**Hand-over after the customer visit: palm-sized ducted racing quadcopter**

The customer is a hobby brand that sells only online. It wants a ducted indoor racing quadcopter, flown through live video, for beginners who will hit walls and furniture. Many of its returns today are parcels damaged in transit and craft with one dead motor. It expects to sell 50,000 a year.

What they ask for:

- 80 mm class, measured between diagonally opposite motors.
- The craft fits a 120 x 115 x 55 mm space in the gift box.
- No more than 50 g ready to fly.
- Full lift at least 1.5 times its weight.
- At least 4 minutes of flying, at an average draw of 20 W.
- It survives a hard landing that puts 10 N on one corner, and a 1 m parcel drop in its box.
- Video on 5.8 GHz, at most 25 mW, for European sale.
- Dry indoor use only.
- The owner can change the battery without tools, and a propeller or a motor without soldering.

It must take the brand's own battery: one 3.7 V, 400 mAh lithium cell rated for 25 C, 17 mm wide, 7.2 to 7.5 mm thick, 40 mm long and 10 g, with a two-pole plug at 2 mm pitch. Settings are made over the brand's micro USB cable, whose grip is 10.6 mm wide.

The shelf price is 49 dollars with battery and camera, so we have about 18 dollars for parts and assembly. Tooling can be spread over the first year.

The maker is a general toy and small-electronics firm. It has machining, printing, sheet-metal work, plastic and rubber moulding, die cutting and assembly lines, and regular suppliers of circuit boards, motors, radio modules, cells, connectors and fasteners.

# The design

**What the flying asks for**

I plan for 33 g of craft and 10 g of battery. At 43 g each rotor carries 43 / 4 = 10.8 gf in the hover, and the lift target asks for 16 gf. The cell holds 3.7 V x 0.4 Ah = 1.48 Wh, which at 20 W lasts 4.4 minutes. The 10 N landing is about 24 times the craft's weight and arrives at one corner, so it sizes the structure. Thrust hardly matters there.

**Fitting four ducts on an 80 mm diagonal**

The rotors stand 59.5 mm apart across the craft and 53.5 mm fore and aft, which gives the 80 mm diagonal. A square layout would put them 56.6 mm apart. The duct openings are 45.2 mm at the lip, so a square would leave 11.4 mm between them, and the 13.3 mm canopy tail that covers the leads would hang over the airflow. The rectangle leaves 14.3 mm.

The propellers are 40 mm across and run just above a 42.8 mm throat. A 50 mm propeller, with a throat 2.8 mm larger again, needs a duct 54.4 mm over its 0.8 mm walls, wider than the 53.5 mm spacing. A 31 mm one needs about 40 / 31 = 1.3 times the ideal power for the same lift, and flight time is already tight.

**Battery below, camera above**

The 20 mm motors stand upright in cups that are also the feet, which leaves free height under the ducts. The battery goes there, between 11.5 and 19.1 mm above the ground, with the controller over it and the camera on top. The craft is 46 mm high. With the battery on the roof it would be about 54 mm, which leaves 1 mm in the box and puts the heaviest loose item above the camera.

**Cheap motors, made replaceable**

Brushless motors last longer, but each needs a three-phase driver. At 18 dollars for everything I choose 7 x 20 mm coreless brushed motors, each switched by one transistor. Their brushes wear, and how long they last must be tested before release. The propeller sits directly on the 1 mm shaft, without gears.

The motor gives 3.7 V / (48,000 rpm x 2π / 60) = 0.74 mN m per ampere. I estimate 0.9 A in the hover, or 0.66 mN m, against a rated 1 mN m at 1.4 A. The controller limits each motor to 1.8 A in bursts, where I expect about 26,500 rpm and 21 gf. All four at that limit, with the electronics, draw 7.7 A. The cell can give 25 x 0.4 = 10 A and the battery connector 8 A. The connector's 0.3 A margin is an estimate and must be measured. The motor's own two bronze bushes carry the shaft.

The propellers are PA6, which fills thin blades and bends in a crash. Two hands are needed, so that the rotors' torques cancel.

**One frame from one simple mould**

A stiff plate with four screwed-on ducts would add pieces, screws and labour. At 50,000 a year, one injection-moulded PP frame that includes ducts, cups, battery cage and mounting posts pays for its tool. It is shaped to leave a two-part mould without slides. ABS would raise its 7.8 g to about 9.1 g and is less forgiving in a knock.

Three struts, 2 mm deep and at least 2 mm wide, join each cup to its duct. If the duct held their ends rigidly, a 10 N landing would give 3.3 N x 16.8 mm / 2 / 1.33 mm³ = 21 MPa. The thin duct yields a little, which raises it toward 42 MPa at the cup, so the struts must be worked out together with the duct, and deepened if they exceed the yield. In the ribs between the ducts I estimate about 20 MPa, with 31 MPa at the sharpest corner, against a yield of 25 to 30 MPa for impact-grade PP. That corner may yield, so it needs a larger radius before the mould is ordered, to bring the peak below 25 MPa. The model doesn't have that larger radius yet.

Each motor is pressed between three crush ribs, 6.9 mm across their crests near the top and 6.7 mm at the foot. The can is 7 mm, so it is gripped along the ribs without glue. Whether warm PP keeps that grip, also on a second motor, isn't shown yet and needs a trial. Two ledges stop it, and a small central anvil backs the shaft while a propeller is pressed on.

**A battery held without a lid**

A lid or a loose strap gets lost. The cell slides in from behind, between a floor strap and two ceiling straps. A 0.7 mm crown on the floor leaves 6.9 mm of height, so a 7.5 mm cell springs the straps by 0.6 mm and a 7.2 mm cell by 0.3 mm. The front wall stops the cell, and an 11.2 mm gap in it admits the USB cable's grip.

**A canopy that carries the camera**

Camera and 25 mW transmitter come as one bought module. A bracket on the frame would need its own piece or slides in the frame's mould. Instead, two arms hang from the ABS canopy's roof and snap behind the transmitter board, while the lens's shoulder bears on the nose. A bead of silicone takes up the play. The lens looks up by 10 degrees, because the craft flies nose-down. The antenna is glued in a trough at the rear. Only the round lens opening needs a slide in the mould.

**Keeping vibration off the sensor**

The controller is a 29 mm square FR4 board, turned 45 degrees so that its corners point at four posts between the ducts. Silicone dampers snap into its corner notches. Each is squeezed by 0.4 mm, and the screw or canopy seats on the post, so overtightening cannot crush it. The receiver hangs under the board on foam tape.

**Wires**

Each motor's two 0.7 mm wires leave through a slit in the cup and run in a channel under the inboard strut, where rounded nibs 0.55 mm apart hold them. They plug into sockets on the board's underside. The battery lead leaves over the rear tie, which is lower than the other three for that reason.

**Assembly and service**

The controller gets its sockets, receiver and dampers first. Each motor's plug is threaded down its cup and out of the slit, and the motor is pressed home. The board drops on its posts, two screws hold the front and rear dampers, and the motors are plugged in. The canopy takes camera and antenna on the bench, is wired up, and is fixed by two side screws. Propellers go on last.

To change a motor, the owner prises off the propeller, unplugs the lead from below and pushes the motor out with a pin through the windows in the cup's floor. The canopy stays on.

**Check against the brief**

- 80 mm class: met, 80.0 mm.
- Box space: met, 106.5 x 101 x 46 mm, with the battery connector lying behind the tail.
- Mass: met by the parts' weights, 43 g against 50 g.
- Lift: to be tested. I estimate 4 x 21 / 43 = 1.95 times the weight in bursts, but only 1.5 at the lasting 1.4 A; a shortfall needs another propeller. The current-limiting firmware is still to be written.
- Flight time: to be tested. The 4.4 minutes drain the cell completely, so there is little reserve: if it gives under 90% of its charge, the draw must come down.
- 10 N landing: not met yet, because the 31 MPa at the ribs' sharpest corner is above the PP's yield. To be tested once that corner is changed and the struts are settled.
- 1 m parcel drop: to be tested.
- Video: 5.8 GHz is met, the power isn't shown. Europe limits radiated power, and a dipole's 2.1 dB turns 25 mW into 41 mW, so the module must be set to 15 mW unless its rating includes the antenna. Approval tests remain.
- Dry indoor use: met. Nothing is sealed.
- Battery: met without tools. When new, the cage holds cells from 7.2 to 7.5 mm; its grip after the straps have crept is to be tested.
- USB cable: to be tested. Its grip has 0.6 mm to spare in width, but its thickness isn't given and must be asked for, and the battery and the cage's front wall lie close behind it.
- Owner repairs: met, without soldering, but the cup's grip on a second motor is to be tested. The propeller grips about as hard as the motor's seat, so it must be prised against the motor's face, not pulled. Threading the motor plug is fiddly.
- Cost: not costed, and quotes are needed before release. Brushed motors, the slide-free frame mould, press and snap fits and only four screws serve it.

Two more points remain. A hard bump can flex the thin ducts into the blades, so that flex must be worked out, and the 0.8 mm walls thickened if they touch. The side screws sit in narrow wells that need a slim driver.

design.py (build123d, millimetres) builds the pieces and their assembly, and ends with product, the parts list, where each made piece names the folder of its shop programs. Part 1 of 2:

FILE: design.py
"""Ducted 80 mm racing quadcopter with four coreless motors and a 5.8 GHz camera.

Sizes are given as the craft flies: x to its right, y forward, z up from the feet of the motor cups."""
import functools
from math import cos, hypot, pi, radians, sin, sqrt, tan

from build123d import *


HEIGHT = 46
DRAFT, SHUT_DRAFT = 0.6, 3  # on walls, and round openings where steel shuts on steel
ON_BASE = (Align.CENTER, Align.CENTER, Align.MIN)
HANGING = (Align.CENTER, Align.CENTER, Align.MAX)
OUTWARD = (Align.MIN, Align.CENTER)

# Rotors
MOTOR_X, MOTOR_Y = 29.75, 26.75
ROTORS = {  # side, end, turn from above (1 anticlockwise), heading of the lead strut, heading of a blade
    "rear right": (1, -1, -1, 120, 121),
    "front right": (1, 1, 1, 240, 138),
    "front left": (-1, 1, -1, 300, 129),
    "rear left": (-1, -1, 1, 60, 85),
}

# Ducts and struts
WALL = 0.8
DUCT_R, LIP_R = 21.4, 23.5
DUCT_Z, LIP_Z = 20, 28  # heights
THROAT_H, LIP_W, LIP_H = 2.2, 0.9, 0.4
STRUTS, STRUT_W, STRUT_BLEND, ROOT_BLEND = 3, 2, 0.6, 2
STRUT_KNEE, STRUT_SLOPE, STRUT_T = 20.6, 22, 2  # slope and depth
CHANNEL_W, CHANNEL_WALL, CHANNEL_H, CHANNEL_START, CHANNEL_END = 1, 0.75, 1.7, 8.5, 19.5  # depth
NIB_RS, NIB_D, NIB_GAP = (10.5, 17.5), 0.8, 0.55  # round-nosed nibs pinch the motor's wires in the channel
FORK = [(2, 4.1), (7.6, 1.2)]

# Motor cups
CUP_R, CUP_FOOT_R, CUP_RIM_R, CUP_FOOT_BLEND = 4.6, 4.35, 4.5, 0.7
CUP_BELT_Z, CUP_H = 14.2, 17
CUP_BORE = 7.1  # at the floor, drafted from there
GRIP_W, GRIP_LEAD, GRIP_ANGLES = 0.7, 0.9, (60, 180, 300)  # three crush ribs bow the wall out and hold a 7 mm coreless motor with about 30 N
GRIP_D, GRIP_DRAFT = 6.9, 0.5  # between their crests under the ramps, 6.7 at the ledges: they grip over their whole length
ANVIL_D = 1.6  # backs the motor's cap under the shaft while a propeller is pressed on
LEDGE_Z, LEDGE_R, LEDGE_W, LEDGE_ANGLES = 3.3, 2.4, 1, (90, 270)
SLIT_W, SLIT_OUT, SLIT_CORNER = 2.6, 4.5, 0.3  # at the floor; it widens upward, and passes the motor's plug under the fork
WINDOW_R, WINDOW_W, WINDOW_L = 3.35, 1.1, 3.8  # a pin through these pushes a worn motor out
LEAD_IN = 0.3

# Ribs and bosses
RIB_Z = 23
GUSSET_FOOT_R, GUSSET_TOP_R = 25.5, 23.8  # the ribs rise to the lips
RIB_W, END_TIE_W, END_STEM_W, RIB_BLEND = 0.75, 1.2, 1.1, 0.4
REAR_TIE_Z = 25  # the rear tie passes under the leads, the other three are as deep as the ducts
KEEL_Z, KEEL_HALF, KNEE_Z, KNEE_L = 18.4, 6.8, 16, 3.8  # the side vees and the corner ribs reach down so far
END_TIE_Y, SIDE_TIE_X = 23.8, 23.4
END_VEE, SIDE_VEE = (18.1, 15), (17.2, 25)  # apex from the centre, sweep of the arms
VEE_ARM = 10
CORNER_RIB_L, FRONT_RIB_ANGLE, REAR_RIB_ANGLE = 5, 52, -60
BOSS_R = 19
BOSSES = [(BOSS_R, 0), (0, BOSS_R), (-BOSS_R, 0), (0, -BOSS_R)]
PAD_D, PAD_T = 6.3, 1
PAD_MARK_D, PAD_MARK_R = 1.5, 20.2  # ejector marks
POST_D, POST_Z, SHOULDER_Z = 4.8, 22.4, 24
SPIGOT_D, PILOT_D, PILOT_DEPTH = 2.8, 1.1, 5.1

# Battery cage
CAGE_W, CAGE_FRONT, CAGE_REAR = 19, 12.1, -11
CAGE_ROOM_W, CAGE_ROOM_H = 17.4, 7.6  # for a 17 x 7.5 mm pouch, height
STRAP_T, FLOOR_T = 0.9, 0.7
FLOOR_HALF, FRONT_STRAP, REAR_STRAP_Y = 4.1, (5.8, 8.3), -6
CEILING_Z = DUCT_Z - STRAP_T
FLOOR_Z = CEILING_Z - CAGE_ROOM_H
CAGE_Z = FLOOR_Z - FLOOR_T
BEAD_H, BEAD_Y, BEAD_W, BEAD_R = 0.9, 1, 6, 7  # a crown, 0.7 high once rounded, bears on the flat face of a battery 7.2 to 7.5 thick; the straps spring beside it, with about 8 N
FRONT_RAMP, REAR_RAMP = (2.3, 1.3), (0.7, 0.4)  # length and rise of the lead-ins under the ceiling straps
USB_GAP = 11.2  # in the stop wall, for the 10.6 mm grip of a micro USB B plug
GATE_MARK_D, EJECTOR_MARK_D, EJECTOR_PITCH, MARK_DEPTH = 2.6, 3.4, 6.2, 0.1

# Propellers
BLADES = 3
HUB_D, HUB_H, HUB_DOME = 4.2, 4.2, 1.4
HUB_BORE, HUB_BORE_DEPTH = 0.95, 4.2  # pressed on a 1 mm shaft until it bottoms
HUB_BORE_BAND = (-0.04, 0.02)  # as moulded; the widest bore still grips once the nylon has swollen
HUB_PILOT, HUB_GRIP = 1.03, 1.5  # the mouth only guides the shaft, and the far end grips it with about 30 N
BLADE_Z, BLADE_EDGE, CAMBER = 2.1, 0.4, 0.04
TIP_CORNER = 0.4
BLADE_ROWS = [  # radius, leading edge, trailing edge, rise across the blade, thickness
    (1.2, 1.3, -1.3, 1.6, 0.9),
    (2.6, 2.8, -2.7, 2.8, 0.85),
    (4.2, 3.9, -3.7, 3.4, 0.8),
    (6.4, 4.4, -4.1, 3.5, 0.8),
    (9.2, 4.3, -4.0, 3.2, 0.75),
    (12.5, 3.9, -3.6, 2.6, 0.7),
    (16.2, 3.2, -3.0, 1.8, 0.7),
    (19.9, 2.3, -2.3, 1.1, 0.65),
]

# Canopy, with heights from its rim
SHELL = 0.95
SHELL_DRAFT = 2
RIM_R, NOSE_Y, LOBE_X, TAIL_Y = 23.1, 24.8, 25.3, -36.6
RIM_CORNER, NOSE_BLEND = 1.1, 1.2
HOOD_ROWS = [  # y, half width, height, fullness
    (27, 6.3, 14.2, 3.8),
    (23, 6.7, 15.8, 3.8),
    (19, 7.7, 16.9, 3.6),
    (15, 9.5, 17.5, 3.2),
    (10, 11.9, 17.8, 2.7),
    (5, 13, 18, 2.4),
    (0, 13.3, 17.3, 2.3),
    (-5, 13, 15.7, 2.2),
    (-10, 11.8, 13.4, 2.2),
    (-15, 9.4, 11.1, 2.3),
    (-20, 7.3, 9.2, 2.5),
    (-25, 6.6, 7.7, 2.7),
    (-29, 6.1, 6.5, 2.5),
    (-32, 5.2, 5.3, 2.3),
    (-34, 4, 4.2, 2.2),
    (-35.3, 2.7, 3.1, 2.2),
    (-36.2, 1.2, 1.8, 2.2),
]
WING_ROWS = [  # x, half width, height, fullness
    (5, 11.6, 12, 2.2),
    (9, 11.4, 10, 2.2),
    (12.5, 10.2, 7.8, 2.2),
    (16, 7.7, 5.3, 2.3),
    (19, 5.9, 3.3, 2.2),
    (22, 4.6, 1.8, 2.2),
    (25, 3.4, 0.7, 2.4),
]
SPINE_ROWS = [  # y, half width, height, fullness
    (6, 2.4, 16.4, 4),
    (1, 3.2, 17.7, 4),
    (-4, 3.6, 17.9, 4),
    (-9, 3.6, 17.6, 4),
    (-14, 3.4, 17.1, 4),
    (-17, 3.2, 16.7, 4),
]
SPINE_END_AT, SPINE_END_T, SPINE_END_LEAN = (0, -12.5, 14.4), 1.2, 12
POD_D, POD_BORE, POD_BLEND = 4.8, 2.85, 1.5  # a raked trough cradles the antenna's sleeve
POD_FRONT, POD_BRIDGE_Y, POD_BRIDGE_L = -12.7, -17.5, 2.8  # a bridge holds it down, with a window under it
POD_NOTCH = (2.1, 0.6)  # in the end wall that stops the sleeve, for the antenna's lead and plug
WELL_D, SCREW_HOLE_D = 4.6, 1.8
VENT_X, VENT_YS, VENT_L, VENT_W, VENT_FLOOR = 6.4, (0, -2.8, -5.6), 3.4, 1.1, 9
CHEEK_Y, CHEEK_T, CHEEK_L, CHEEK_Z = 15, 0.9, 4, 2  # guides for the camera
HOOK_Y, HOOK_Z, HOOK_W, HOOK_T = 11.3, 0.9, 3.2, 0.9  # two arms hang from the roof and cradle the transmitter's lower corners
BARB, BARB_H, BARB_LEAD, HOOK_PLAY, CATCH_PLAY = 0.55, 3, 25, 0.05, 0.15  # a ledge under the board, and a square catch with a ramp behind it
HOOK_WINDOW = 1.4  # in the roof over each barb; a blade through it frees the camera

# Camera with its transmitter, sizes back from the front of the lens
CAMERA_Y, CAMERA_Z, CAMERA_TILT = 23.7, 36.4, 10  # height and tilt
BEZEL_D, BEZEL_L, LENS_D, LENS_L, BARREL_D = 8.8, 1.45, 10, 2.8, 7
GLASS_D, GLASS_DEPTH = 4, 0.6
HOLDER_W, HOLDER_L = 8.4, 2.6
SENSOR_AT = 8.3
TRANSMITTER_AT, TRANSMITTER_W, TRANSMITTER_H = 12, 15.2, 10  # its top is level with the sensor board's
MODULE_W, MODULE_H, MODULE_T, MODULE_CORNER = 14, 11, 0.8, 1.4
HEADER, RADIO_CHIP, BUTTON, BUTTON_AT = (1.3, 6), (6, 6, 0.9), (3, 2, 1), (4, -3.4)
LAMP, LAMP_PITCH, LAMPS = (0.5, 1, 0.4), 1, 7
COAX_AT, COAX_SOCKET_D, COAX_SOCKET_H = (-2, -3.6), 2, 1.3
CHANNEL_PAD = (5.6, 2.6)
WINDOW_PLAY = 0.25
ANTENNA_Y, ANTENNA_Z, ANTENNA_RAKE = -13.5, 31.4, 33.5  # its foot; it stands steeper still as the nose dips in flight
SLEEVE_D, SLEEVE_L, WHIP_D, WHIP_L = 2.8, 13, 1.2, 12.5  # quarter waves at 5.8 GHz

# Flight controller, in its own axes: square, with the socket side up
BOARD_W, BOARD_T, BOARD_TURN = 29, 1, 45
BOARD_Z = (SHOULDER_Z + LIP_Z + BOARD_T) / 2
NOTCH_PITCH = BOSS_R * sqrt(2)
NOTCH_THROAT, NOTCH_FLARE, EAR_BLEND, EAR_TIP = 3.4, 25, 0.6, 0.2  # each damper snaps in between two ears that its flanges cover
SOCKET_OUT, SOCKET_ALONG = 12.4, 7.6
SOCKETS = {  # middle and heading of each motor's socket
    "rear right": (-SOCKET_OUT, SOCKET_ALONG, 90),
    "front right": (-SOCKET_ALONG, SOCKET_OUT, 0),
    "front left": (SOCKET_OUT, -SOCKET_ALONG, 270),
    "rear left": (SOCKET_ALONG, -SOCKET_OUT, 180),
}
USB_AT = (10.3, 10.3, -BOARD_TURN)
BATTERY_PADS, BATTERY_HOLE = [(-7, -12.8), (-3.4, -12.8)], 1.1
RECEIVER_PADS = [(-3, 13.1), (-0.8, 13.1), (1.4, 13.1), (4.6, 13.1)]
CAMERA_PADS = [(-13, -1.8), (-11.1, -1.8), (-13, 0.1)]
SERVICE_PADS = [(12.9, 3.4), (12.9, 1.2), (10.5, 3.4), (12.9, -2.6)]
WIRE_HOLE = 0.6
RECEIVER_Y, RECEIVER_L, RECEIVER_W, RECEIVER_T = 2.4, 15.5, 11, 0.7
CRYSTAL, CRYSTAL_AT = (2.5, 3.2, 0.8), (-4.4, 3.2)
CHIP, CHIPS_AT = (4.8, 4.8, 0.9), [(2.4, 0.4), (-3.5, -2.4)]  # radio and processor, the second
CHIP_PIN, CHIP_PINS, CHIP_PITCH = (0.25, 0.8, 0.3), 8, 0.5
TAPE_L, TAPE_W, TAPE_T, TAPE_CORNER = 12, 9, 1, 1

# Dampers and screws
DAMPER_D, DAMPER_WAIST, DAMPER_SQUEEZE, DAMPER_BLEND = 5.8, 4, 0.4, 0.5  # waist and squeeze
SCREW_D, SCREW_L, SCREW_PITCH = 1.4, 4.5, 0.45
COLLAR_D, COLLAR_T, HEAD_D, HEAD_H, RECESS = 4, 0.4, 2.6, 1.3, (1.6, 0.4, 0.7)
WIDE_COLLAR_D = 6  # backs the whole flange of the front and rear dampers, as the canopy does at the sides

# Coreless motor 7 x 20, sizes down from its front face
MOTOR_D, MOTOR_L, CAN_T, NECK_L = 7, 20, 0.3, 1.8
SHAFT_D, SHAFT_OUT, SHAFT_PLAY = 1, 5, 0.04
TUBE_D, TUBE_BORE, TUBE_OUT, TUBE_END = 2.4, 2, 0.3, 14.8
BUSH_L = 1.6
MAGNET_D, MAGNET_L = 5, 12.6
WINDING_D, WINDING_BORE, WINDING_FROM, WINDING_TO = 6.1, 5.3, 1, 16.2
DISC_T, END_PLAY, COMMUTATOR_D, COMMUTATOR_TO, SEGMENTS = 0.8, 0.1, 1.7, 18.6, 5
CAP_T, CAP_RIM_T, CAP_RIM_H = 0.9, 0.6, 3
BRUSH_AT, BRUSH_OVER, BRUSH_H, BRUSH_T = 17.6, 0.6, 0.7, 0.1
LEAD_PITCH = 3.4
MOTOR_Z = LEDGE_Z + MOTOR_L

# Connectors: two poles at 1.25 mm for the motors and the camera, two at 2 mm for the battery, and micro USB B
PITCH, PIN_D, PIN_HOLE, PIN_OFFSET, PIN_TAIL = 1.25, 0.35, 0.5, 0.45, 1.6
SOCKET_L, SOCKET_W, SOCKET_H, SOCKET_WALL, SOCKET_FLOOR = 4.25, 3.2, 4.2, 0.45, 1.2
PLUG_H, PLUG_PLAY, KEY_W = 5, 0.04, 1.4
INLINE_W, INLINE_TAIL, INLINE_SHROUD = 4.1, (2, 4.4), (2.8, 3.2)  # the camera's in-line housing: width, then thickness and length of each end
INLINE_L, INLINE_WALL, INLINE_EDGE = INLINE_TAIL[1] + INLINE_SHROUD[1], 0.4, 0.2
INLINE_EAR, INLINE_KEY, INLINE_GRIP = (0.6, 0.6), (1, 2.2), 0.8  # ears beside the wires, key slot at the mouth, the plug's flange
LANCE, LANCE_AT, LANCE_SLIT = (0.7, 1.5), 0.9, 0.2  # a tongue in the face locks each contact
USB_W, USB_D, USB_H, USB_T, USB_BEVEL, USB_BASE = 6.9, 1.85, 4.9, 0.3, 0.75, 1.4
USB_TONGUE = (5, 0.6, 4.1)
POWER_PITCH, POWER_PIN_D, POWER_PIN_L = 2, 0.6, 3.4
POWER_NECK, POWER_MOUTH, POWER_NOTCH = (5.2, 4.7, 3.6), (8.4, 6.6, 4.8), (3.7, 1.4)
POWER_ROOM, POWER_KEY, POWER_PLAY = (5.9, 5, 3.4), 0.8, 0.1  # two bevelled corners let the plug in one way only
POWER_AT, POWER_TURN = (-4.1, -39.5, 25), 3
CAMERA_PLUG_AT, CAMERA_PLUG_TURN, CAMERA_PLUG_TILT = (3.65, -25.6, 28.55), 60, 14  # height and tilt

# Battery
CELL_W, CELL_T, CELL_L, CELL_HEAD = 17, 7.5, 36, 4
CELL_AT, CELL_LEAD, CELL_PLUG_L = (102, 24, 0), 40, 6.8

# Wires, over their sleeves
MOTOR_WIRE, POWER_WIRE, CAMERA_WIRE, SIGNAL_WIRE, AERIAL_WIRE, COAX = 0.7, 1.8, 1, 0.7, 0.35, 0.8

# Places on the craft
ON_BACK = Pos(0, 0, HEIGHT) * Rot(0, 180, 0)
DUCT_PLACES = {name: Pos(side * MOTOR_X, end * MOTOR_Y) * Rot(0, 0, lead) for name, (side, end, _, lead, _) in ROTORS.items()}
BOARD_PLACE = Pos(0, 0, BOARD_Z) * Rot(0, 180, 0) * Rot(0, 0, BOARD_TURN)
SOCKET_SEATS = {name: Pos(x, y, BOARD_T) * Rot(0, 0, turn) for name, (x, y, turn) in SOCKETS.items()}
LENS_IN_CANOPY = Pos(0, CAMERA_Y, CAMERA_Z - LIP_Z) * Rot(CAMERA_TILT - 90, 0, 0)
ANTENNA_IN_CANOPY = Pos(0, ANTENNA_Y, ANTENNA_Z - LIP_Z) * Rot(90 - ANTENNA_RAKE, 0, 0)
SPINE_END = Pos(SPINE_END_AT) * Rot(90 - SPINE_END_LEAN, 0, 0)
WINDOW_IN_CANOPY = LENS_IN_CANOPY * Pos(0, 0, SHELL / 2 - BEZEL_L) * Rot(-CAMERA_TILT, 0, 0)


# ---------------------------------------------------------------- frame

def strut_z(r):
    """Height of a strut's underside at a distance from the motor's axis."""
    return DUCT_Z - max(STRUT_KNEE - r, 0) * tan(radians(STRUT_SLOPE))


def strut_layer(low, high):
    """A section for revolving: what lies between two heights over the struts' underside."""
    radii = (CUP_BORE / 2, STRUT_KNEE, DUCT_R + WALL)
    with BuildSketch(Plane.XZ) as layer:
        Polygon(*[(r, strut_z(r) + low) for r in radii], *[(r, strut_z(r) + high) for r in reversed(radii)], align=None)
    return layer.sketch


def duct_air(floor):
    """The room in a duct over a floor of (r, z) points, out to the middle of its wall."""
    with BuildPart() as air:
        with BuildSketch(Plane.XZ):
            with BuildLine():
                low = Polyline((0, LIP_Z + 1), *floor, (DUCT_R + WALL / 2, DUCT_Z + THROAT_H))
                flare = TangentArc(low @ 1, (LIP_R - LIP_W / 2, LIP_Z), tangent=(0, 1))
                Polyline(flare @ 1, (LIP_R - LIP_W / 2, LIP_Z + 1), low @ 0)
            make_face()
        revolve(axis=Axis.Z)
    return air.part


def cup_slit():
    """The way out for the motor's plug and leads; the fork of the lead strut bridges it."""
    with BuildPart() as slit:
        for rise in (0, CUP_H):
            flare = rise * tan(radians(SHUT_DRAFT))
            with BuildSketch(Plane.XY.offset(WALL + rise)) as section:
                Rectangle(SLIT_OUT + flare, SLIT_W + 2 * flare, align=OUTWARD)
                fillet(section.vertices().group_by(Axis.X)[-1], SLIT_CORNER + flare)
        loft()
    return slit.part


def grip_rib():
    """A rib on +x inside the cup: drafted flanks and crest, and a ramp at its top."""
    crest, top = GRIP_D / 2, CUP_H - LEAD_IN
    foot = crest - (top - GRIP_LEAD - WALL) * tan(radians(GRIP_DRAFT))
    with BuildPart() as rib:
        with BuildSketch(Plane.XZ):
            Polygon((foot, WALL), (crest + WALL, WALL), (crest + WALL, top), (crest + WALL / 2, top), (crest, top - GRIP_LEAD), align=None)
        extrude(amount=2 * GRIP_W, both=True)
        with BuildSketch(Plane.XY.offset(top)):
            Rectangle(2 * CUP_R, GRIP_W)
        extrude(amount=top, dir=(0, 0, -1), taper=-DRAFT, mode=Mode.INTERSECT)
    return rib.part


def cup_seat():
    """The room for the motor and its leads: a drafted bore with a lead-in, less the three ribs."""
    bore = CUP_BORE / 2
    mouth = bore + (CUP_H - WALL) * tan(radians(DRAFT))
    with BuildPart() as seat:
        with BuildSketch(Plane.XZ):
            Polygon((0, WALL), (bore, WALL), (mouth, CUP_H - LEAD_IN), (mouth + LEAD_IN / 2, CUP_H), (0, CUP_H), align=None)
        revolve(axis=Axis.Z)
        with Locations(*[Rot(0, 0, angle) for angle in GRIP_ANGLES]):
            add(grip_rib(), mode=Mode.SUBTRACT)
    return seat.part


def nib():
    with BuildPart() as part:
        Cylinder(NIB_D / 2, CHANNEL_H, align=ON_BASE)
        fillet(part.edges().sort_by(Axis.Z)[0], LEAD_IN)
    return part.part


def duct():
    """One duct with its struts and motor cup; the lead strut runs along x."""
    with BuildPart() as part:
        # struts, with a forked root on the lead strut
        with BuildSketch() as spider:
            Circle(DUCT_R + WALL / 2)
            Circle(DUCT_R, mode=Mode.SUBTRACT)
            with PolarLocations(0, STRUTS):
                Rectangle(DUCT_R + WALL / 4, STRUT_W, align=OUTWARD)
            Rectangle(DUCT_R + WALL / 4, CHANNEL_W + 2 * CHANNEL_WALL, align=OUTWARD)
            Polygon(*[(x, -y) for x, y in FORK], *reversed(FORK), align=None)
            Circle(CUP_FOOT_R)
            fillet([v for v in spider.vertices() if abs(hypot(v.X, v.Y) - DUCT_R) < 0.01], STRUT_BLEND)
            fillet([v for v in spider.vertices() if v.X < 0 and abs(hypot(v.X, v.Y) - CUP_FOOT_R) < 0.01], ROOT_BLEND)
        extrude(amount=LIP_Z)
        revolve(strut_layer(0, STRUT_T), axis=Axis.Z, mode=Mode.INTERSECT)
        # bell-mouthed ring
        with BuildSketch(Plane.XZ):
            with BuildLine():
                throat = Polyline((DUCT_R, DUCT_Z + THROAT_H), (DUCT_R, DUCT_Z), (DUCT_R + WALL, DUCT_Z))
                outside = TangentArc(throat @ 1, (LIP_R, LIP_Z - LIP_H), tangent=(tan(radians(DRAFT)), 1))
                inside = TangentArc(throat @ 0, (LIP_R - LIP_W, LIP_Z), tangent=(tan(radians(DRAFT)), 1))
                Polyline(outside @ 1, (LIP_R, LIP_Z), inside @ 1)
            make_face()
        revolve(axis=Axis.Z)
        # two lips under the lead strut make a channel for the wires
        for side in (1, -1):
            with BuildSketch(Plane.XZ.offset(side * (CHANNEL_W + CHANNEL_WALL) / 2)):
                Polygon(*[(r, strut_z(r) - CHANNEL_H) for r in (CHANNEL_START, CHANNEL_END)],
                        *[(r, strut_z(r) + LEAD_IN) for r in (CHANNEL_END + LEAD_IN, CHANNEL_START - LEAD_IN)], align=None)
            extrude(amount=CHANNEL_WALL / 2, both=True)
            with Locations(*[(r, side * (NIB_GAP + NIB_D) / 2, strut_z(r) + NIB_D / 4 - CHANNEL_H) for r in NIB_RS]):
                add(nib())
        # cup, with its seat and slit, two ledges and an anvil under the motor, and windows
        with BuildSketch(Plane.XZ) as cup:
            Polygon((0, 0), (CUP_FOOT_R, 0), (CUP_R, CUP_BELT_Z), (CUP_RIM_R, CUP_H), (0, CUP_H), align=None)
            fillet(cup.vertices().group_by(Axis.Y)[0].sort_by(Axis.X)[-1], CUP_FOOT_BLEND)
        revolve(axis=Axis.Z)
        add(cup_seat(), mode=Mode.SUBTRACT)
        add(cup_slit(), mode=Mode.SUBTRACT)
        with BuildSketch(Plane.XY.offset(WALL)):
            with Locations(*[Rot(0, 0, angle) * Pos(LEDGE_R, 0) for angle in LEDGE_ANGLES]):
                Rectangle(CUP_BORE / 2 + LEAD_IN - LEDGE_R, LEDGE_W, align=OUTWARD)
            Circle(ANVIL_D / 2)
        extrude(amount=LEDGE_Z - WALL, taper=2 * DRAFT)
        with BuildSketch() as windows:
            Circle(WINDOW_R)
            Circle(WINDOW_R - WINDOW_W, mode=Mode.SUBTRACT)
            Rectangle(CUP_BORE + 1, WINDOW_L, mode=Mode.INTERSECT)
            fillet(windows.vertices().filter_by(lambda v: abs(v.Y) > 1), LEAD_IN)
        extrude(amount=WALL, mode=Mode.SUBTRACT)
    return part.part


def rib_envelope():
    """What the ribs may fill: up to their top under the controller, and higher at the ties and close round the ducts."""
    with BuildPart() as envelope:
        Box(2 * (MOTOR_X + 2 * LIP_R), 2 * (MOTOR_Y + 2 * LIP_R), RIB_Z, align=ON_BASE)
        with Locations(*[place * Pos(0, 0, RIB_Z) for place in DUCT_PLACES.values()]):
            Cone(GUSSET_FOOT_R, GUSSET_TOP_R, LIP_Z - RIB_Z, align=ON_BASE)
        for turn, tie, width, top in ((0, SIDE_TIE_X, RIB_W, LIP_Z), (180, SIDE_TIE_X, RIB_W, LIP_Z),
                                      (90, END_TIE_Y, END_TIE_W, LIP_Z), (270, END_TIE_Y, END_TIE_W, REAR_TIE_Z)):
            with BuildSketch(Plane.XY.offset(RIB_Z)):
                with Locations(Rot(0, 0, turn) * Pos(tie - width / 2 - (RIB_Z - DUCT_Z) * tan(radians(DRAFT)), 0)):
                    Rectangle(POST_D, 2 * VEE_ARM, align=OUTWARD)
            extrude(amount=top - RIB_Z, taper=DRAFT)
    return envelope.part


def bridge(tie, tie_w, stem_w, vee, keel_z=None):
    """The ribs between two ducts, with their boss on +x: a tie bar, a V and a stem. The V may sag to a keel at its apex."""
    apex, sweep = vee
    back, out = VEE_ARM * sin(radians(sweep)), VEE_ARM * cos(radians(sweep))
    half = RIB_W / 2 / cos(radians(sweep))
    middle = [(apex + back, -out), (apex, 0), (apex + back, out)]
    with BuildSketch(Plane.XY.offset(DUCT_Z)) as arms:
        Polygon(*[(x + half, y) for x, y in middle], *[(x - half, y) for x, y in reversed(middle)], align=None)
    with BuildPart() as part:
        if keel_z:
            extrude(arms.sketch, amount=DUCT_Z - keel_z, dir=(0, 0, -1), taper=DRAFT)
            with BuildSketch(Plane.YZ):
                Polygon((-KEEL_HALF, DUCT_Z), (-PAD_D / 2, keel_z), (PAD_D / 2, keel_z), (KEEL_HALF, DUCT_Z), align=None)
            extrude(amount=tie, mode=Mode.INTERSECT)
        with BuildSketch(Plane.XY.offset(DUCT_Z)):
            with Locations((tie, 0)):
                Rectangle(tie_w, 2 * VEE_ARM)
        extrude(amount=LIP_Z - DUCT_Z, taper=-DRAFT)
        extrude(arms.sketch, amount=LIP_Z - DUCT_Z, dir=(0, 0, 1), taper=-DRAFT)
        with BuildSketch(Plane.XY.offset(RIB_Z)):
            with Locations((BOSS_R, 0)):
                Circle(PAD_D / 2)
            Polygon(*reversed(middle), (tie, -out), (tie, out), align=None, mode=Mode.INTERSECT)
            with Locations((BOSS_R, 0)):
                Rectangle(tie - BOSS_R, stem_w, align=OUTWARD)
        extrude(amount=PAD_T, dir=(0, 0, -1))
        with Locations((PAD_MARK_R, 0, RIB_Z - PAD_T)):
            Cylinder(PAD_MARK_D / 2, MARK_DEPTH, align=ON_BASE, mode=Mode.SUBTRACT)
    return part.part


def corner_rib():
    """From a corner of the cage along x to the duct, with a knee under it."""
    with BuildPart() as part:
        with BuildSketch(Plane.XY.offset(KNEE_Z)):
            Rectangle(CORNER_RIB_L, RIB_W, align=OUTWARD)
        extrude(amount=LIP_Z - KNEE_Z, taper=-DRAFT)
        with BuildSketch(Plane.XZ):
            Polygon((-WALL, KNEE_Z), (WALL / 2, KNEE_Z), (KNEE_L, DUCT_Z), (CORNER_RIB_L, DUCT_Z), (CORNER_RIB_L, LIP_Z), (-WALL, LIP_Z), align=None)
        extrude(amount=RIB_W, both=True, mode=Mode.INTERSECT)
    return part.part


def cage_pocket(outline, from_above):
    """A room between the cage's walls, with the outline (y, z), drafted toward the side that it opens to."""
    with BuildPart() as pocket:
        with BuildSketch(Plane.XY.offset(FLOOR_Z if from_above else DUCT_Z + FRONT_RAMP[1])):
            Rectangle(CAGE_ROOM_W - 0.1, 4 * CAGE_FRONT)
        extrude(amount=RIB_Z, dir=(0, 0, 1 if from_above else -1), taper=-DRAFT)
        with BuildSketch(Plane.YZ):
            Polygon(*outline, align=None)
        extrude(amount=CAGE_W, both=True, mode=Mode.INTERSECT)
    return pocket.part


def front_ramp(z):
    """The (y, z) line of the front strap's underside or top, from its turned-up rear edge forward."""
    return [(FRONT_STRAP[0], z + FRONT_RAMP[1]), (FRONT_STRAP[0] + FRONT_RAMP[0], z)]


def cage_well():
    """The room over the floor strap and over the two ceiling straps."""
    stop, out = CAGE_FRONT - WALL, CAGE_REAR - WALL / 4
    return cage_pocket([(-FLOOR_HALF, FLOOR_Z), (FLOOR_HALF, FLOOR_Z), front_ramp(CEILING_Z)[0], *front_ramp(DUCT_Z),
                        (stop, DUCT_Z), (stop + 0.05, RIB_Z), (out - WALL / 4, RIB_Z), (out, DUCT_Z), (REAR_STRAP_Y, DUCT_Z),
                        (REAR_STRAP_Y, CEILING_Z)], True)


def cage():
    stop, out = CAGE_FRONT - WALL, CAGE_REAR - 1
    with BuildPart() as part:
        with BuildSketch(Plane.XY.offset(CAGE_Z)):
            with Locations((0, (CAGE_FRONT + CAGE_REAR) / 2)):
                Rectangle(CAGE_W, CAGE_FRONT - CAGE_REAR)
        extrude(amount=RIB_Z - CAGE_Z, taper=-DRAFT)
        with Locations(*[Pos(side * (CAGE_W - WALL) / 2, y) * Rot(0, 0, 90 + side * (angle - 90)) for side in (1, -1)
                         for y, angle in ((CAGE_FRONT - WALL / 2, FRONT_RIB_ANGLE), (CAGE_REAR + WALL / 2, REAR_RIB_ANGLE))]):
            add(corner_rib())
        add(cage_well(), mode=Mode.SUBTRACT)
        add(cage_pocket([(FLOOR_HALF, CAGE_Z), (stop + 0.1, CAGE_Z), (stop, DUCT_Z), (FRONT_STRAP[1], DUCT_Z), (FRONT_STRAP[1], CEILING_Z),
                         *reversed(front_ramp(CEILING_Z)), (FLOOR_HALF, FLOOR_Z)], False), mode=Mode.SUBTRACT)
        run, rise = REAR_RAMP
        add(cage_pocket([(out, CAGE_Z), (-FLOOR_HALF, CAGE_Z), (-FLOOR_HALF, FLOOR_Z), (REAR_STRAP_Y, CEILING_Z),
                         (CAGE_REAR + run, CEILING_Z), (CAGE_REAR, CEILING_Z + rise), (out, CEILING_Z + rise)], False), mode=Mode.SUBTRACT)
        with BuildSketch(Plane.XY.offset(CEILING_Z + STRAP_T / 2)):
            with Locations((0, CAGE_FRONT)):
                Rectangle(USB_GAP, 4 * WALL)
        extrude(amount=DUCT_Z - CAGE_Z, dir=(0, 0, -1), taper=-DRAFT, mode=Mode.SUBTRACT)
        with BuildSketch(Plane.YZ) as bead:
            Polygon((LEAD_IN - FLOOR_HALF, FLOOR_Z), (FLOOR_HALF - MARK_DEPTH, FLOOR_Z), (BEAD_Y, FLOOR_Z + BEAD_H), align=None)
            fillet(bead.vertices().sort_by(Axis.Y)[-1], BEAD_R)
        extrude(amount=BEAD_W / 2, both=True)
        # gate and ejector marks
        with Locations((0, 0, CAGE_Z)):
            Cylinder(GATE_MARK_D / 2, MARK_DEPTH, align=ON_BASE, mode=Mode.SUBTRACT)
        with Locations((0, (REAR_STRAP_Y + CAGE_REAR) / 2, CEILING_Z)):
            with GridLocations(EJECTOR_PITCH, 0, 3, 1):
                Cylinder(EJECTOR_MARK_D / 2, MARK_DEPTH, align=ON_BASE, mode=Mode.SUBTRACT)
    return part.part


def make_frame():
    air = duct_air([(0, DUCT_Z - 0.5), (DUCT_R + WALL / 2, DUCT_Z - 0.5)])
    with BuildPart() as frame:
        add(cage())
        with PolarLocations(0, 2):
            add(bridge(SIDE_TIE_X, RIB_W, RIB_W, SIDE_VEE, KEEL_Z))
        with PolarLocations(0, 2, 90):
            add(bridge(END_TIE_Y, END_TIE_W, END_STEM_W, END_VEE))
        add(rib_envelope(), mode=Mode.INTERSECT)
        with Locations(*DUCT_PLACES.values()):
            add(air, mode=Mode.SUBTRACT)
            add(duct())
        # blends where the ribs meet the ducts' flares
        roots = frame.edges().filter_by(GeomType.BSPLINE).filter_by_position(Axis.Z, RIB_Z + LIP_H, SHOULDER_Z)
        fillet(roots.filter_by(lambda e: e.length > LIP_Z - LIP_H - DUCT_Z), RIB_BLEND)
        # bosses: a shoulder and a spigot for the damper, a pilot for the screw
        with Locations(*[(x, y, POST_Z) for x, y in BOSSES]):
            Cylinder(POST_D / 2, SHOULDER_Z - POST_Z, align=ON_BASE)
        with Locations(*[(x, y, SHOULDER_Z) for x, y in BOSSES]):
            Cone(SPIGOT_D / 2 + 0.05, SPIGOT_D / 2, LIP_Z - SHOULDER_Z, align=ON_BASE)
        with Locations(*[(x, y, LIP_Z) for x, y in BOSSES]):
            taper = PILOT_DEPTH / 2 * tan(radians(DRAFT))
            Cone(PILOT_D / 2 - taper, PILOT_D / 2 + taper, PILOT_DEPTH, align=HANGING, mode=Mode.SUBTRACT)
            Cone(PILOT_D / 2, SCREW_D / 2, LEAD_IN, align=HANGING, mode=Mode.SUBTRACT)
    return frame.part


# ---------------------------------------------------------------- propellers

def blade_line(row, hand, lift=(0, 0), beyond=0):
    """Trailing edge, middle and leading edge of a blade's cambered section; lift raises edges and middle."""
    r, lead, trail, rise, _ = row
    chord, (edge, crown) = lead - trail, lift
    wider = 1 + 2 * beyond / chord
    middle, droop = (lead + trail) / 2, CAMBER * chord * (wider ** 2 - 1)
    return [(r, hand * (middle - wider * chord / 2), BLADE_Z - wider * rise / 2 - droop + edge),
            (r, hand * middle, BLADE_Z + CAMBER * chord + crown),
            (r, hand * (middle + wider * chord / 2), BLADE_Z + wider * rise / 2 - droop + edge)]


def propeller(hand):
    """hand is 1 for anticlockwise from above; the leading edge is the higher one."""
    with BuildPart() as blade:
        for row in BLADE_ROWS:
            under, over = ([point[1:] for point in blade_line(row, hand, (way * BLADE_EDGE / 2, way * row[4] / 2))] for way in (-1, 1))
            with BuildSketch(Plane.YZ.offset(row[0])):
                with BuildLine():
                    ThreePointArc(*under)
                    Line(under[2], over[2])
                    ThreePointArc(*reversed(over))
                    Line(over[0], under[0])
                make_face()
        loft()
        fillet(blade.faces().sort_by(Axis.X)[-1].edges().sort_by(SortBy.LENGTH)[:2], TIP_CORNER)
    with BuildPart() as part:
        with BuildSketch(Plane.XZ):
            with BuildLine():
                side = Polyline((0, HUB_H + HUB_DOME), (0, 0), (HUB_D / 2, 0), (HUB_D / 2, HUB_H))
                TangentArc(side @ 0, side @ 1, tangent=(1, 0))
            make_face()
        revolve(axis=Axis.Z)
        with PolarLocations(0, BLADES):
            add(blade.part)
        with Locations(Rot(180, 0, 0)):
            CounterSinkHole(HUB_PILOT / 2, HUB_PILOT / 2 + LEAD_IN / 2, HUB_BORE_DEPTH - HUB_GRIP - LEAD_IN, 60)
        with Locations((0, 0, HUB_BORE_DEPTH - HUB_GRIP)):
            Cone(HUB_PILOT / 2, HUB_BORE / 2, LEAD_IN, align=HANGING, mode=Mode.SUBTRACT)
            Cylinder(HUB_BORE / 2, HUB_GRIP, align=ON_BASE, mode=Mode.SUBTRACT)
    return part.part


def make_propeller_ccw():
    return propeller(1)


def make_propeller_cw():
    return propeller(-1)


# ---------------------------------------------------------------- canopy

def arch(half, high, fullness, foot):
    """A drafted, rounded section that stands on z = -foot."""
    lean, steps = tan(radians(SHELL_DRAFT)), 12
    turns = [pi * (0.5 - 0.5 * cos(pi * k / steps)) * 0.35 + pi * k / steps * 0.65 for k in range(steps + 1)]
    points = []
    for turn in turns:
        reach = (abs(cos(turn)) ** fullness + abs(sin(turn)) ** fullness) ** (-1 / fullness)
        z = (high + foot) * reach * sin(turn)
        points.append((reach * cos(turn) * (half - lean * z), z - foot))
    with BuildSketch() as section:
        with BuildLine():
            bow = Spline(*points, tangents=[(-lean, 1), (-lean, -1)])
            Line(bow @ 1, bow @ 0)
        make_face()
    return section.face()


def swell(rows, along, wall=0):
    """A body lofted through arches along "x", "-x" or "y"; with a wall, the room inside it."""
    way = {"x": Vector(1, 0, 0), "-x": Vector(-1, 0, 0), "y": Vector(0, 1, 0)}[along]
    sections = []
    for k, (at, half, high, fullness) in enumerate(rows):
        before, after = rows[max(k - 1, 0)], rows[min(k + 1, len(rows) - 1)]
        side, top = (wall * hypot(1, (after[i] - before[i]) / (after[0] - before[0])) for i in (1, 2))
        plane = Plane(origin=way * at, x_dir=Vector(0, 0, 1).cross(way), z_dir=way)
        sections.append(plane * arch(half - side, high - top, fullness, 0.2 if wall else 0.1))
    with BuildPart() as body:
        loft(sections)
    return body.part


def beyond(place, depth):
    """All that lies outside the nose or the spine's end, from that depth on."""
    with BuildPart() as part:
        with Locations(place * Pos(0, 0, -depth)):
            Box(HEIGHT, HEIGHT, LENS_D, align=ON_BASE)
    return part.part


def canopy_rim():
    """The outline from below: a star between the four ducts, with a round tail."""
    with BuildSketch() as rim:
        with Locations((0, (NOSE_Y - MOTOR_Y) / 2)):
            Rectangle(2 * LOBE_X, NOSE_Y + MOTOR_Y)
        with GridLocations(2 * MOTOR_X, 2 * MOTOR_Y, 2, 2):
            Circle(RIM_R, mode=Mode.SUBTRACT)
        fillet([v for v in rim.vertices() if v.Y > -BOSS_R], RIM_CORNER)
        with Locations((0, -MOTOR_Y)):
            Ellipse(MOTOR_X - RIM_R, -MOTOR_Y - TAIL_Y)
    return rim.sketch


def pod_keel():
    """What hangs from the roof round the antenna's sleeve."""
    foot = [(ANTENNA_IN_CANOPY * Pos(0, side * POD_D / 2, along)).position for side, along in ((-1, SLEEVE_L), (-1, -SHELL), (1, -SHELL))]
    top, lean = HEIGHT - LIP_Z, tan(radians(DRAFT))
    with BuildPart() as keel:
        with BuildSketch(Plane.YZ):
            Polygon(*[(p.Y, p.Z) for p in foot], (foot[-1].Y + top * lean, top), (foot[0].Y, top), align=None)
        extrude(amount=POD_D, both=True)
        with BuildSketch():
            Rectangle(POD_D, -2 * TAIL_Y)
        extrude(amount=top, taper=-DRAFT, mode=Mode.INTERSECT)
        fillet(keel.edges().sort_by(SortBy.LENGTH).filter_by(lambda e: e.length > SLEEVE_L and e.center().Z < top / 3), POD_BLEND)
    return keel.part


def pod_channel(way, depth):
    """The room for the antenna's sleeve, open upward (way 1) or downward (-1)."""
    r, flare = POD_BORE / 2, depth * tan(radians(2 * DRAFT))
    with BuildPart() as channel:
        with BuildSketch(Plane(ANTENNA_IN_CANOPY)):
            with BuildLine():
                ThreePointArc((-r, 0), (0, -way * r), (r, 0))
                Polyline((r, 0), (r + flare, way * depth), (-r - flare, way * depth), (-r, 0))
            make_face()
        extrude(amount=SLEEVE_L)
    return channel.part


def pod_bridge():
    """The stretch of the trough that is roofed, up to the roof's top."""
    with BuildPart() as stretch:
        with BuildSketch():
            with Locations((0, POD_BRIDGE_Y)):
                Rectangle(2 * POD_D, POD_BRIDGE_L)
        extrude(amount=SLEEVE_L, taper=SHUT_DRAFT)
        split(bisect_by=Plane(ANTENNA_IN_CANOPY * Rot(-90, 0, 0)).offset(POD_D / 2), keep=Keep.BOTTOM)
    return stretch.part


def hook_columns():
    """Both snap arms with the room of their windows, drafted up through the roof."""
    with BuildPart() as columns:
        with BuildSketch(Plane.XY.offset(HOOK_Z)):
            with GridLocations(TRANSMITTER_W + 2 * HOOK_PLAY + HOOK_T - HOOK_WINDOW, 0, 2, 1):
                with Locations((0, HOOK_Y)):
                    Rectangle(HOOK_T + HOOK_WINDOW, HOOK_W)
        extrude(amount=HEIGHT - LIP_Z, taper=-SHUT_DRAFT)
    return columns.part


def hook_windows():
    """The openings that run down the inner face of each arm, less its barb, which is notched for the transmitter's corner."""
    face, lean = TRANSMITTER_W / 2 + HOOK_PLAY, tan(radians(SHUT_DRAFT))
    corner = LENS_IN_CANOPY * Pos(0, TRANSMITTER_H - MODULE_H / 2 + HOOK_PLAY, -TRANSMITTER_AT - MODULE_T - CATCH_PLAY)
    ramp_y, rise = HOOK_Y - HOOK_W / 2 + LEAD_IN / 2, HEIGHT - LIP_Z
    with BuildPart() as barbs:
        with BuildSketch(Plane.XY.offset(HOOK_Z)):
            Polygon((face + BARB, ramp_y - BARB / tan(radians(BARB_LEAD))), (face + BARB, HOOK_Y + HOOK_W), (face - BARB, HOOK_Y + HOOK_W),
                    (face - BARB, ramp_y + BARB / tan(radians(BARB_LEAD))), align=None)
        extrude(amount=BARB_H, taper=DRAFT)
        mirror(about=Plane.YZ)
        with Locations(corner):
            Box(2 * TRANSMITTER_W, TRANSMITTER_H, SENSOR_AT, align=(Align.CENTER, Align.MAX, Align.MIN), mode=Mode.SUBTRACT)
    with BuildPart() as windows:
        with BuildSketch(Plane.XZ):
            Polygon((-face, HOOK_Z), (face, HOOK_Z), (face + rise * lean, HOOK_Z + rise), (-face - rise * lean, HOOK_Z + rise), align=None)
        extrude(amount=NOSE_Y, both=True)
        add(hook_columns(), mode=Mode.INTERSECT)
        add(barbs.part, mode=Mode.SUBTRACT)
    return windows.part


@functools.cache
def canopy_skin():
    """The canopy as a solid: hood, two wings and spine on a flat rim."""
    with BuildPart() as spine:
        add(swell(SPINE_ROWS, "y"))
        add(beyond(SPINE_END, 0), mode=Mode.SUBTRACT)
    with BuildPart() as skin:
        add(swell(HOOD_ROWS, "y"))
        add(beyond(LENS_IN_CANOPY, BEZEL_L - SHELL), mode=Mode.SUBTRACT)
        fillet(skin.faces().sort_by(Axis.Y)[-1].edges().sort_by(Axis.Z)[1:], NOSE_BLEND)
        add(swell(WING_ROWS, "x"))
        add(swell(WING_ROWS, "-x"))
        add(spine.part)
        split(bisect_by=Plane.XY, keep=Keep.TOP)
        extrude(canopy_rim(), amount=SHELL)
    return skin.part


@functools.cache
def canopy_room():
    """The hollow under the canopy, less the two screw wells, the camera's guides and hooks, and the keel round the antenna's trough."""
    with BuildPart() as spine:
        add(swell(SPINE_ROWS, "y", SHELL))
        add(beyond(SPINE_END, SPINE_END_T), mode=Mode.SUBTRACT)
    with BuildPart() as room:
        add(swell(HOOD_ROWS[:-1], "y", SHELL))
        add(beyond(LENS_IN_CANOPY, BEZEL_L), mode=Mode.SUBTRACT)
        add(swell(WING_ROWS[:-2], "x", SHELL))
        add(swell(WING_ROWS[:-2], "-x", SHELL))
        add(spine.part)
        with Locations((BOSS_R, 0), (-BOSS_R, 0)):
            Cone(WELL_D / 2 + SHELL, WELL_D / 2 + SHELL + LEAD_IN, HOOD_ROWS[0][2], align=ON_BASE, mode=Mode.SUBTRACT)
        with BuildSketch(Plane.XY.offset(CHEEK_Z)):
            with GridLocations(MODULE_W + WINDOW_PLAY + CHEEK_L, 0, 2, 1):
                with Locations((0, CHEEK_Y)):
                    Rectangle(CHEEK_L, CHEEK_T)
        extrude(amount=HOOD_ROWS[0][2], taper=-DRAFT / 2, mode=Mode.SUBTRACT)
        add(hook_columns(), mode=Mode.SUBTRACT)
        add(pod_keel(), mode=Mode.SUBTRACT)
        add(pod_channel(-1, POD_D / 2 + LEAD_IN) & pod_bridge())
        with Locations(ANTENNA_IN_CANOPY * Pos(0, POD_NOTCH[1], 0)):
            Box(POD_NOTCH[0], POD_D / 2 + SHELL, 2 * SHELL, align=(Align.CENTER, Align.MAX, Align.MAX))
    return room.part


def canopy_openings():
    """Screw wells, vents, the hooks' windows and the antenna's trough, all sunk from above."""
    with BuildPart() as trough:
        with BuildSketch():
            with Locations((0, POD_FRONT)):
                Rectangle(2 * POD_D, 2 * SLEEVE_L, align=(Align.CENTER, Align.MAX))
        extrude(amount=HEIGHT - LIP_Z, taper=-DRAFT)
        add(pod_channel(1, SLEEVE_L), mode=Mode.INTERSECT)
        add(pod_bridge(), mode=Mode.SUBTRACT)
    with BuildPart() as openings:
        add(trough.part)
        add(hook_windows())
        with Locations((BOSS_R, 0), (-BOSS_R, 0)):
            with Locations((0, 0, SHELL)):
                Cone(WELL_D / 2, WELL_D / 2 + LEAD_IN, HOOD_ROWS[0][2], align=ON_BASE)
            Cylinder(SCREW_HOLE_D / 2, SHELL, align=ON_BASE)
        with BuildSketch(Plane.XY.offset(VENT_FLOOR)):
            with Locations(*[(side * VENT_X, y) for side in (1, -1) for y in VENT_YS]):
                SlotOverall(VENT_L, VENT_W)
        extrude(amount=HEIGHT - LIP_Z - VENT_FLOOR, taper=-SHUT_DRAFT)
    return openings.part


def make_canopy():
    with BuildPart() as canopy:
        add(canopy_skin())
        add(canopy_room(), mode=Mode.SUBTRACT)
        add(canopy_openings(), mode=Mode.SUBTRACT)
        with Locations(WINDOW_IN_CANOPY):
            Hole((BEZEL_D + WINDOW_PLAY) / 2, LENS_L)
    return canopy.part

# ---------------------------------------------------------------- controller, dampers, tape

def socket_pins(seat, offset=PIN_OFFSET):
    """The two pins of a socket, plus first."""
    return [(seat * Pos(side * PITCH / 2, -offset)).position for side in (-1, 1)]


def make_controller():
    throat = sqrt(DAMPER_WAIST ** 2 - NOTCH_THROAT ** 2) / 2
    mouth = [(throat, NOTCH_THROAT / 2), (DAMPER_D / 2, NOTCH_THROAT / 2 + (DAMPER_D / 2 - throat) * tan(radians(NOTCH_FLARE)))]
    with BuildPart() as board:
        with BuildSketch() as outline:
            Rectangle(BOARD_W, BOARD_W)
            with PolarLocations(BOSS_R, len(BOSSES), BOARD_TURN):
                Circle(DAMPER_D / 2)
                Circle(DAMPER_WAIST / 2, mode=Mode.SUBTRACT)
                Polygon(*[(x, -y) for x, y in mouth], *reversed(mouth), align=None, mode=Mode.SUBTRACT)
            fillet(outline.vertices().filter_by(lambda v: hypot(v.X, v.Y) < BOSS_R), EAR_BLEND)
            fillet(outline.vertices().sort_by_distance((0, 0))[-2 * len(BOSSES):], EAR_TIP)
            with Locations(*BATTERY_PADS):
                Circle(BATTERY_HOLE / 2, mode=Mode.SUBTRACT)
            with Locations(*RECEIVER_PADS, *CAMERA_PADS, *SERVICE_PADS):
                Circle(WIRE_HOLE / 2, mode=Mode.SUBTRACT)
            with Locations(*[(pin.X, pin.Y) for seat in SOCKET_SEATS.values() for pin in socket_pins(seat)]):
                Circle(PIN_HOLE / 2, mode=Mode.SUBTRACT)
        extrude(amount=BOARD_T)
    return board.part


def make_damper():
    """A waisted grommet, drawn free; the screw's head or the canopy squeezes it and seats on the spigot."""
    half = (LIP_Z - SHOULDER_Z + DAMPER_SQUEEZE) / 2
    upper = [(DAMPER_WAIST / 2, BOARD_T / 2), (DAMPER_D / 2, BOARD_T / 2), (DAMPER_D / 2, half), (SPIGOT_D / 2, half)]
    with BuildPart() as damper:
        with BuildSketch(Plane.XZ) as section:
            Polygon(*[(r, -z) for r, z in reversed(upper)], *upper, align=None)
            fillet(section.vertices().group_by(Axis.X)[-1], DAMPER_BLEND)
            chamfer(section.vertices().group_by(Axis.X)[0], LEAD_IN)
        revolve(axis=Axis.Z)
    return damper.part


def make_receiver_tape():
    with BuildPart() as tape:
        with BuildSketch():
            RectangleRounded(TAPE_L, TAPE_W, TAPE_CORNER)
        extrude(amount=TAPE_T)
    return tape.part


# ---------------------------------------------------------------- bought: motor

def sleeve(outer, bore, top, bottom):
    """A plain ring on the motor's axis, between two depths under its front face."""
    with BuildPart() as ring:
        with BuildSketch(Plane.XY.offset(-bottom)):
            Circle(outer / 2)
            Circle(bore / 2, mode=Mode.SUBTRACT)
        extrude(amount=bottom - top)
    return ring.part


def make_motor_can():
    with BuildPart() as can:
        Cylinder(MOTOR_D / 2, MOTOR_L, align=HANGING)
        fillet(can.edges().group_by(Axis.Z)[-1], 0.4)
        add(sleeve(MOTOR_D - 2 * CAN_T, TUBE_D + 2 * CAN_T, CAN_T, NECK_L), mode=Mode.SUBTRACT)
        with Locations((0, 0, -NECK_L)):
            Cylinder(MOTOR_D / 2 - CAN_T, MOTOR_L, align=HANGING, mode=Mode.SUBTRACT)
        Hole(TUBE_D / 2)
    return can.part


def make_motor_tube():
    return sleeve(TUBE_D, TUBE_BORE, -TUBE_OUT, TUBE_END)


def make_motor_bush():
    return sleeve(TUBE_BORE, SHAFT_D + SHAFT_PLAY, 0, BUSH_L)


def make_motor_magnet():
    return sleeve(MAGNET_D, TUBE_D, NECK_L, NECK_L + MAGNET_L)


def make_motor_cap():
    """The rear cap: a thrust face for the shaft, and a rim that carries the brushes."""
    with BuildPart() as cap:
        with Locations((0, 0, -MOTOR_L)):
            Cylinder(MOTOR_D / 2 - CAN_T, CAP_RIM_H, align=ON_BASE)
        with Locations((0, 0, CAP_T - MOTOR_L)):
            Cylinder(MOTOR_D / 2 - CAN_T - CAP_RIM_T, CAP_RIM_H, align=ON_BASE, mode=Mode.SUBTRACT)
        with Locations((0, 0, -MOTOR_L)):
            with GridLocations(0, LEAD_PITCH, 1, 2):
                Cylinder(MOTOR_WIRE / 2 + 0.05, CAP_T, align=ON_BASE, mode=Mode.SUBTRACT)
    return cap.part


def brush_leaf(turn):
    """A leaf from the cap's rim that trails on the commutator; turn is 1 for anticlockwise from the shaft's end."""
    with BuildPart() as brush:
        with BuildSketch(Plane.XY.offset(-BRUSH_AT)):
            with Locations((BRUSH_OVER, -turn * (COMMUTATOR_D + BRUSH_T) / 2)):
                Rectangle(MOTOR_D, BRUSH_T, align=(Align.MAX, Align.CENTER))
            Circle(MOTOR_D / 2 - CAN_T - CAP_RIM_T, mode=Mode.INTERSECT)
        extrude(amount=BRUSH_H / 2, both=True)
    return brush.part


def make_motor_brush_cw():
    return brush_leaf(-1)


def make_motor_brush_ccw():
    return brush_leaf(1)


def make_motor_shaft():
    with BuildPart() as shaft:
        with Locations((0, 0, SHAFT_OUT)):
            Cylinder(SHAFT_D / 2, SHAFT_OUT + MOTOR_L - CAP_T, align=HANGING)
        chamfer(shaft.edges().filter_by(GeomType.CIRCLE), 0.1)
    return shaft.part


def make_motor_winding():
    return sleeve(WINDING_D, WINDING_BORE, WINDING_FROM, WINDING_TO)


def make_motor_commutator():
    """The disc that carries the winding, with a thrust collar ahead and the segments behind."""
    with BuildPart() as hub:
        add(sleeve(COMMUTATOR_D, SHAFT_D, TUBE_END + END_PLAY, COMMUTATOR_TO))
        with Locations((0, 0, -COMMUTATOR_TO)):
            with PolarLocations(COMMUTATOR_D / 2, SEGMENTS, 180 / SEGMENTS):
                Box(CAN_T, BRUSH_T, COMMUTATOR_TO - WINDING_TO, align=ON_BASE, mode=Mode.SUBTRACT)
        add(sleeve(WINDING_BORE, SHAFT_D, WINDING_TO - DISC_T, WINDING_TO))
    return hub.part


# ---------------------------------------------------------------- bought: camera and radio

def make_camera_lens():
    with BuildPart() as lens:
        Cylinder(BEZEL_D / 2, BEZEL_L, align=HANGING)
        chamfer(lens.edges().group_by(Axis.Z)[-1], LEAD_IN)
        with Locations((0, 0, -BEZEL_L)):
            Cylinder(LENS_D / 2, LENS_L, align=HANGING)
            Cylinder(BARREL_D / 2, SENSOR_AT - BEZEL_L, align=HANGING)
        with Locations((0, 0, -SENSOR_AT)):
            Box(HOLDER_W, HOLDER_W, HOLDER_L, align=ON_BASE)
        Cone(GLASS_D / 2, BARREL_D / 2, GLASS_DEPTH, align=HANGING, mode=Mode.SUBTRACT)
    return lens.part


def make_camera_glass():
    with BuildPart() as glass:
        with BuildSketch(Plane.XZ):
            with BuildLine():
                back = Polyline((0, -0.1), (0, -GLASS_DEPTH), (GLASS_D / 2, -GLASS_DEPTH))
                TangentArc(back @ 0, back @ 1, tangent=(1, 0))
            make_face()
        revolve(axis=Axis.Z)
    return glass.part


def module_board(depth, width, height):
    with BuildPart() as board:
        with BuildSketch(Plane.XY.offset(-depth)) as outline:
            with Locations((0, (height - MODULE_H) / 2)):
                Rectangle(width, height)
            chamfer(outline.vertices().group_by(Axis.Y)[0], MODULE_CORNER)
        extrude(amount=-MODULE_T)
    return board.part


def make_camera_board():
    """The sensor board, with two pin headers to the transmitter."""
    with BuildPart() as board:
        add(module_board(SENSOR_AT, MODULE_W, MODULE_H))
        with Locations((0, 0, -TRANSMITTER_AT)):
            with GridLocations(MODULE_W - HEADER[0], 0, 2, 1):
                Box(*HEADER, TRANSMITTER_AT - SENSOR_AT - MODULE_T, align=ON_BASE)
    return board.part


def make_video_transmitter():
    """The 5.8 GHz board: radio chip, channel button, channel lamps and antenna socket."""
    with BuildPart() as board:
        add(module_board(TRANSMITTER_AT, TRANSMITTER_W, TRANSMITTER_H))
        with Locations((0, 0, -TRANSMITTER_AT)):
            Box(*RADIO_CHIP, align=ON_BASE)
        with Locations((0, 0, -TRANSMITTER_AT - MODULE_T)):
            with Locations(BUTTON_AT):
                Box(*BUTTON, align=HANGING)
            with Locations(COAX_AT):
                Cylinder(COAX_SOCKET_D / 2, COAX_SOCKET_H, align=HANGING)
            with GridLocations(LAMP_PITCH, 2 * LAMP_PITCH, LAMPS, 2):
                Box(*LAMP, align=HANGING)
    return board.part


def make_video_antenna():
    with BuildPart() as antenna:
        Cylinder(SLEEVE_D / 2, SLEEVE_L, align=ON_BASE)
        chamfer(antenna.edges().filter_by(GeomType.CIRCLE), LEAD_IN)
        Cylinder(WHIP_D / 2, SLEEVE_L + WHIP_L, align=ON_BASE)
        fillet(antenna.edges().group_by(Axis.Z)[-1], LEAD_IN)
    return antenna.part


def make_receiver():
    with BuildPart() as receiver:
        with BuildSketch():
            RectangleRounded(RECEIVER_L, RECEIVER_W, TAPE_CORNER / 2)
        extrude(amount=RECEIVER_T)
    return receiver.part


def make_receiver_chip():
    with BuildPart() as chip:
        Box(*CHIP, align=ON_BASE)
        with PolarLocations(CHIP[0] / 2, 4):
            with Locations(Rot(0, 0, 90)):
                with GridLocations(CHIP_PITCH, 0, CHIP_PINS, 1):
                    Box(*CHIP_PIN, align=ON_BASE)
    return chip.part


def make_receiver_crystal():
    with BuildPart() as crystal:
        Box(*CRYSTAL, align=ON_BASE)
        fillet(crystal.edges().filter_by(Axis.Z), LEAD_IN)
    return crystal.part


# ---------------------------------------------------------------- bought: connectors, screw, battery

def make_motor_socket():
    """A housing with a key slot in one wall, and its two pins."""
    with BuildPart() as socket:
        Box(SOCKET_L, SOCKET_W, SOCKET_H, align=ON_BASE)
        with BuildSketch(Plane.XY.offset(SOCKET_FLOOR)):
            Rectangle(SOCKET_L - 2 * SOCKET_WALL, SOCKET_W - 2 * SOCKET_WALL)
            Rectangle(KEY_W, SOCKET_W, align=(Align.CENTER, Align.MIN))
        extrude(amount=SOCKET_H, mode=Mode.SUBTRACT)
        with Locations(*socket_pins(Pos(0, 0, SOCKET_FLOOR))):
            Cylinder(PIN_D / 2, PIN_TAIL, align=ON_BASE)
        with Locations(*socket_pins(Location())):
            Cylinder(PIN_D / 2, PIN_TAIL, align=HANGING)
    return socket.part


def make_motor_plug():
    with BuildPart() as plug:
        with BuildSketch(Plane.XY.offset(SOCKET_FLOOR)):
            Rectangle(SOCKET_L - 2 * SOCKET_WALL - PLUG_PLAY, SOCKET_W - 2 * SOCKET_WALL - PLUG_PLAY)
            Rectangle(KEY_W - PLUG_PLAY, SOCKET_W / 2, align=(Align.CENTER, Align.MIN))
        extrude(amount=SOCKET_H - SOCKET_FLOOR)
        chamfer(plug.edges().group_by(Axis.Z)[0], 0.15)
        with Locations((0, 0, SOCKET_H)):
            Box(SOCKET_L, SOCKET_W, PLUG_H - SOCKET_H, align=ON_BASE)
        with Locations(*socket_pins(Pos(0, 0, PLUG_H))):
            CounterBoreHole(PIN_D / 2, MOTOR_WIRE / 2 + 0.1, PIN_TAIL)
    return plug.part


def inline_section(thickness, less=0):
    """A section of the camera's connector, flush with its flat face on +y and made smaller all round."""
    with BuildSketch() as section:
        with Locations((0, (INLINE_TAIL[0] - thickness) / 2)):
            RectangleRounded(INLINE_W - 2 * less, thickness - 2 * less, INLINE_EDGE)
    return section.sketch


def make_camera_socket():
    """The in-line housing: the wires enter at the origin between two ears, a lance locks each contact, and the shroud opens on +z."""
    face, floor = INLINE_TAIL[0] / 2, INLINE_TAIL[1] + INLINE_WALL
    on_face = (Align.CENTER, Align.MAX, Align.MIN)
    with BuildPart() as socket:
        extrude(Pos(0, 0, -INLINE_EAR[1]) * inline_section(INLINE_TAIL[0]), amount=INLINE_EAR[1] + INLINE_TAIL[1])
        extrude(Pos(0, 0, INLINE_TAIL[1]) * inline_section(INLINE_SHROUD[0]), amount=INLINE_SHROUD[1])
        Box(INLINE_W - 2 * INLINE_EAR[0], INLINE_W, INLINE_EAR[1], align=HANGING, mode=Mode.SUBTRACT)
        extrude(Pos(0, 0, floor) * inline_section(INLINE_SHROUD[0], INLINE_WALL), amount=INLINE_SHROUD[1], mode=Mode.SUBTRACT)
        with Locations((0, face, INLINE_L - INLINE_KEY[1])):
            Box(INLINE_KEY[0], INLINE_WALL, INLINE_KEY[1], align=on_face, mode=Mode.SUBTRACT)
        with Locations(*socket_pins(Pos(0, face, LANCE_AT), 0)):
            Box(LANCE[0] + 2 * LANCE_SLIT, INLINE_WALL - LANCE_SLIT / 2, LANCE[1] + 2 * LANCE_SLIT, align=on_face, mode=Mode.SUBTRACT)
            Box(LANCE[0], INLINE_WALL - LANCE_SLIT / 2, LANCE[1], align=on_face)
        with Locations(*socket_pins(Location(), 0)):
            Cylinder(CAMERA_WIRE / 2 + 0.05, PIN_TAIL, align=ON_BASE, mode=Mode.SUBTRACT)
        with Locations(*socket_pins(Pos(0, 0, floor), 0)):
            Cylinder(PIN_D / 2, PIN_TAIL, align=ON_BASE)
    return socket.part
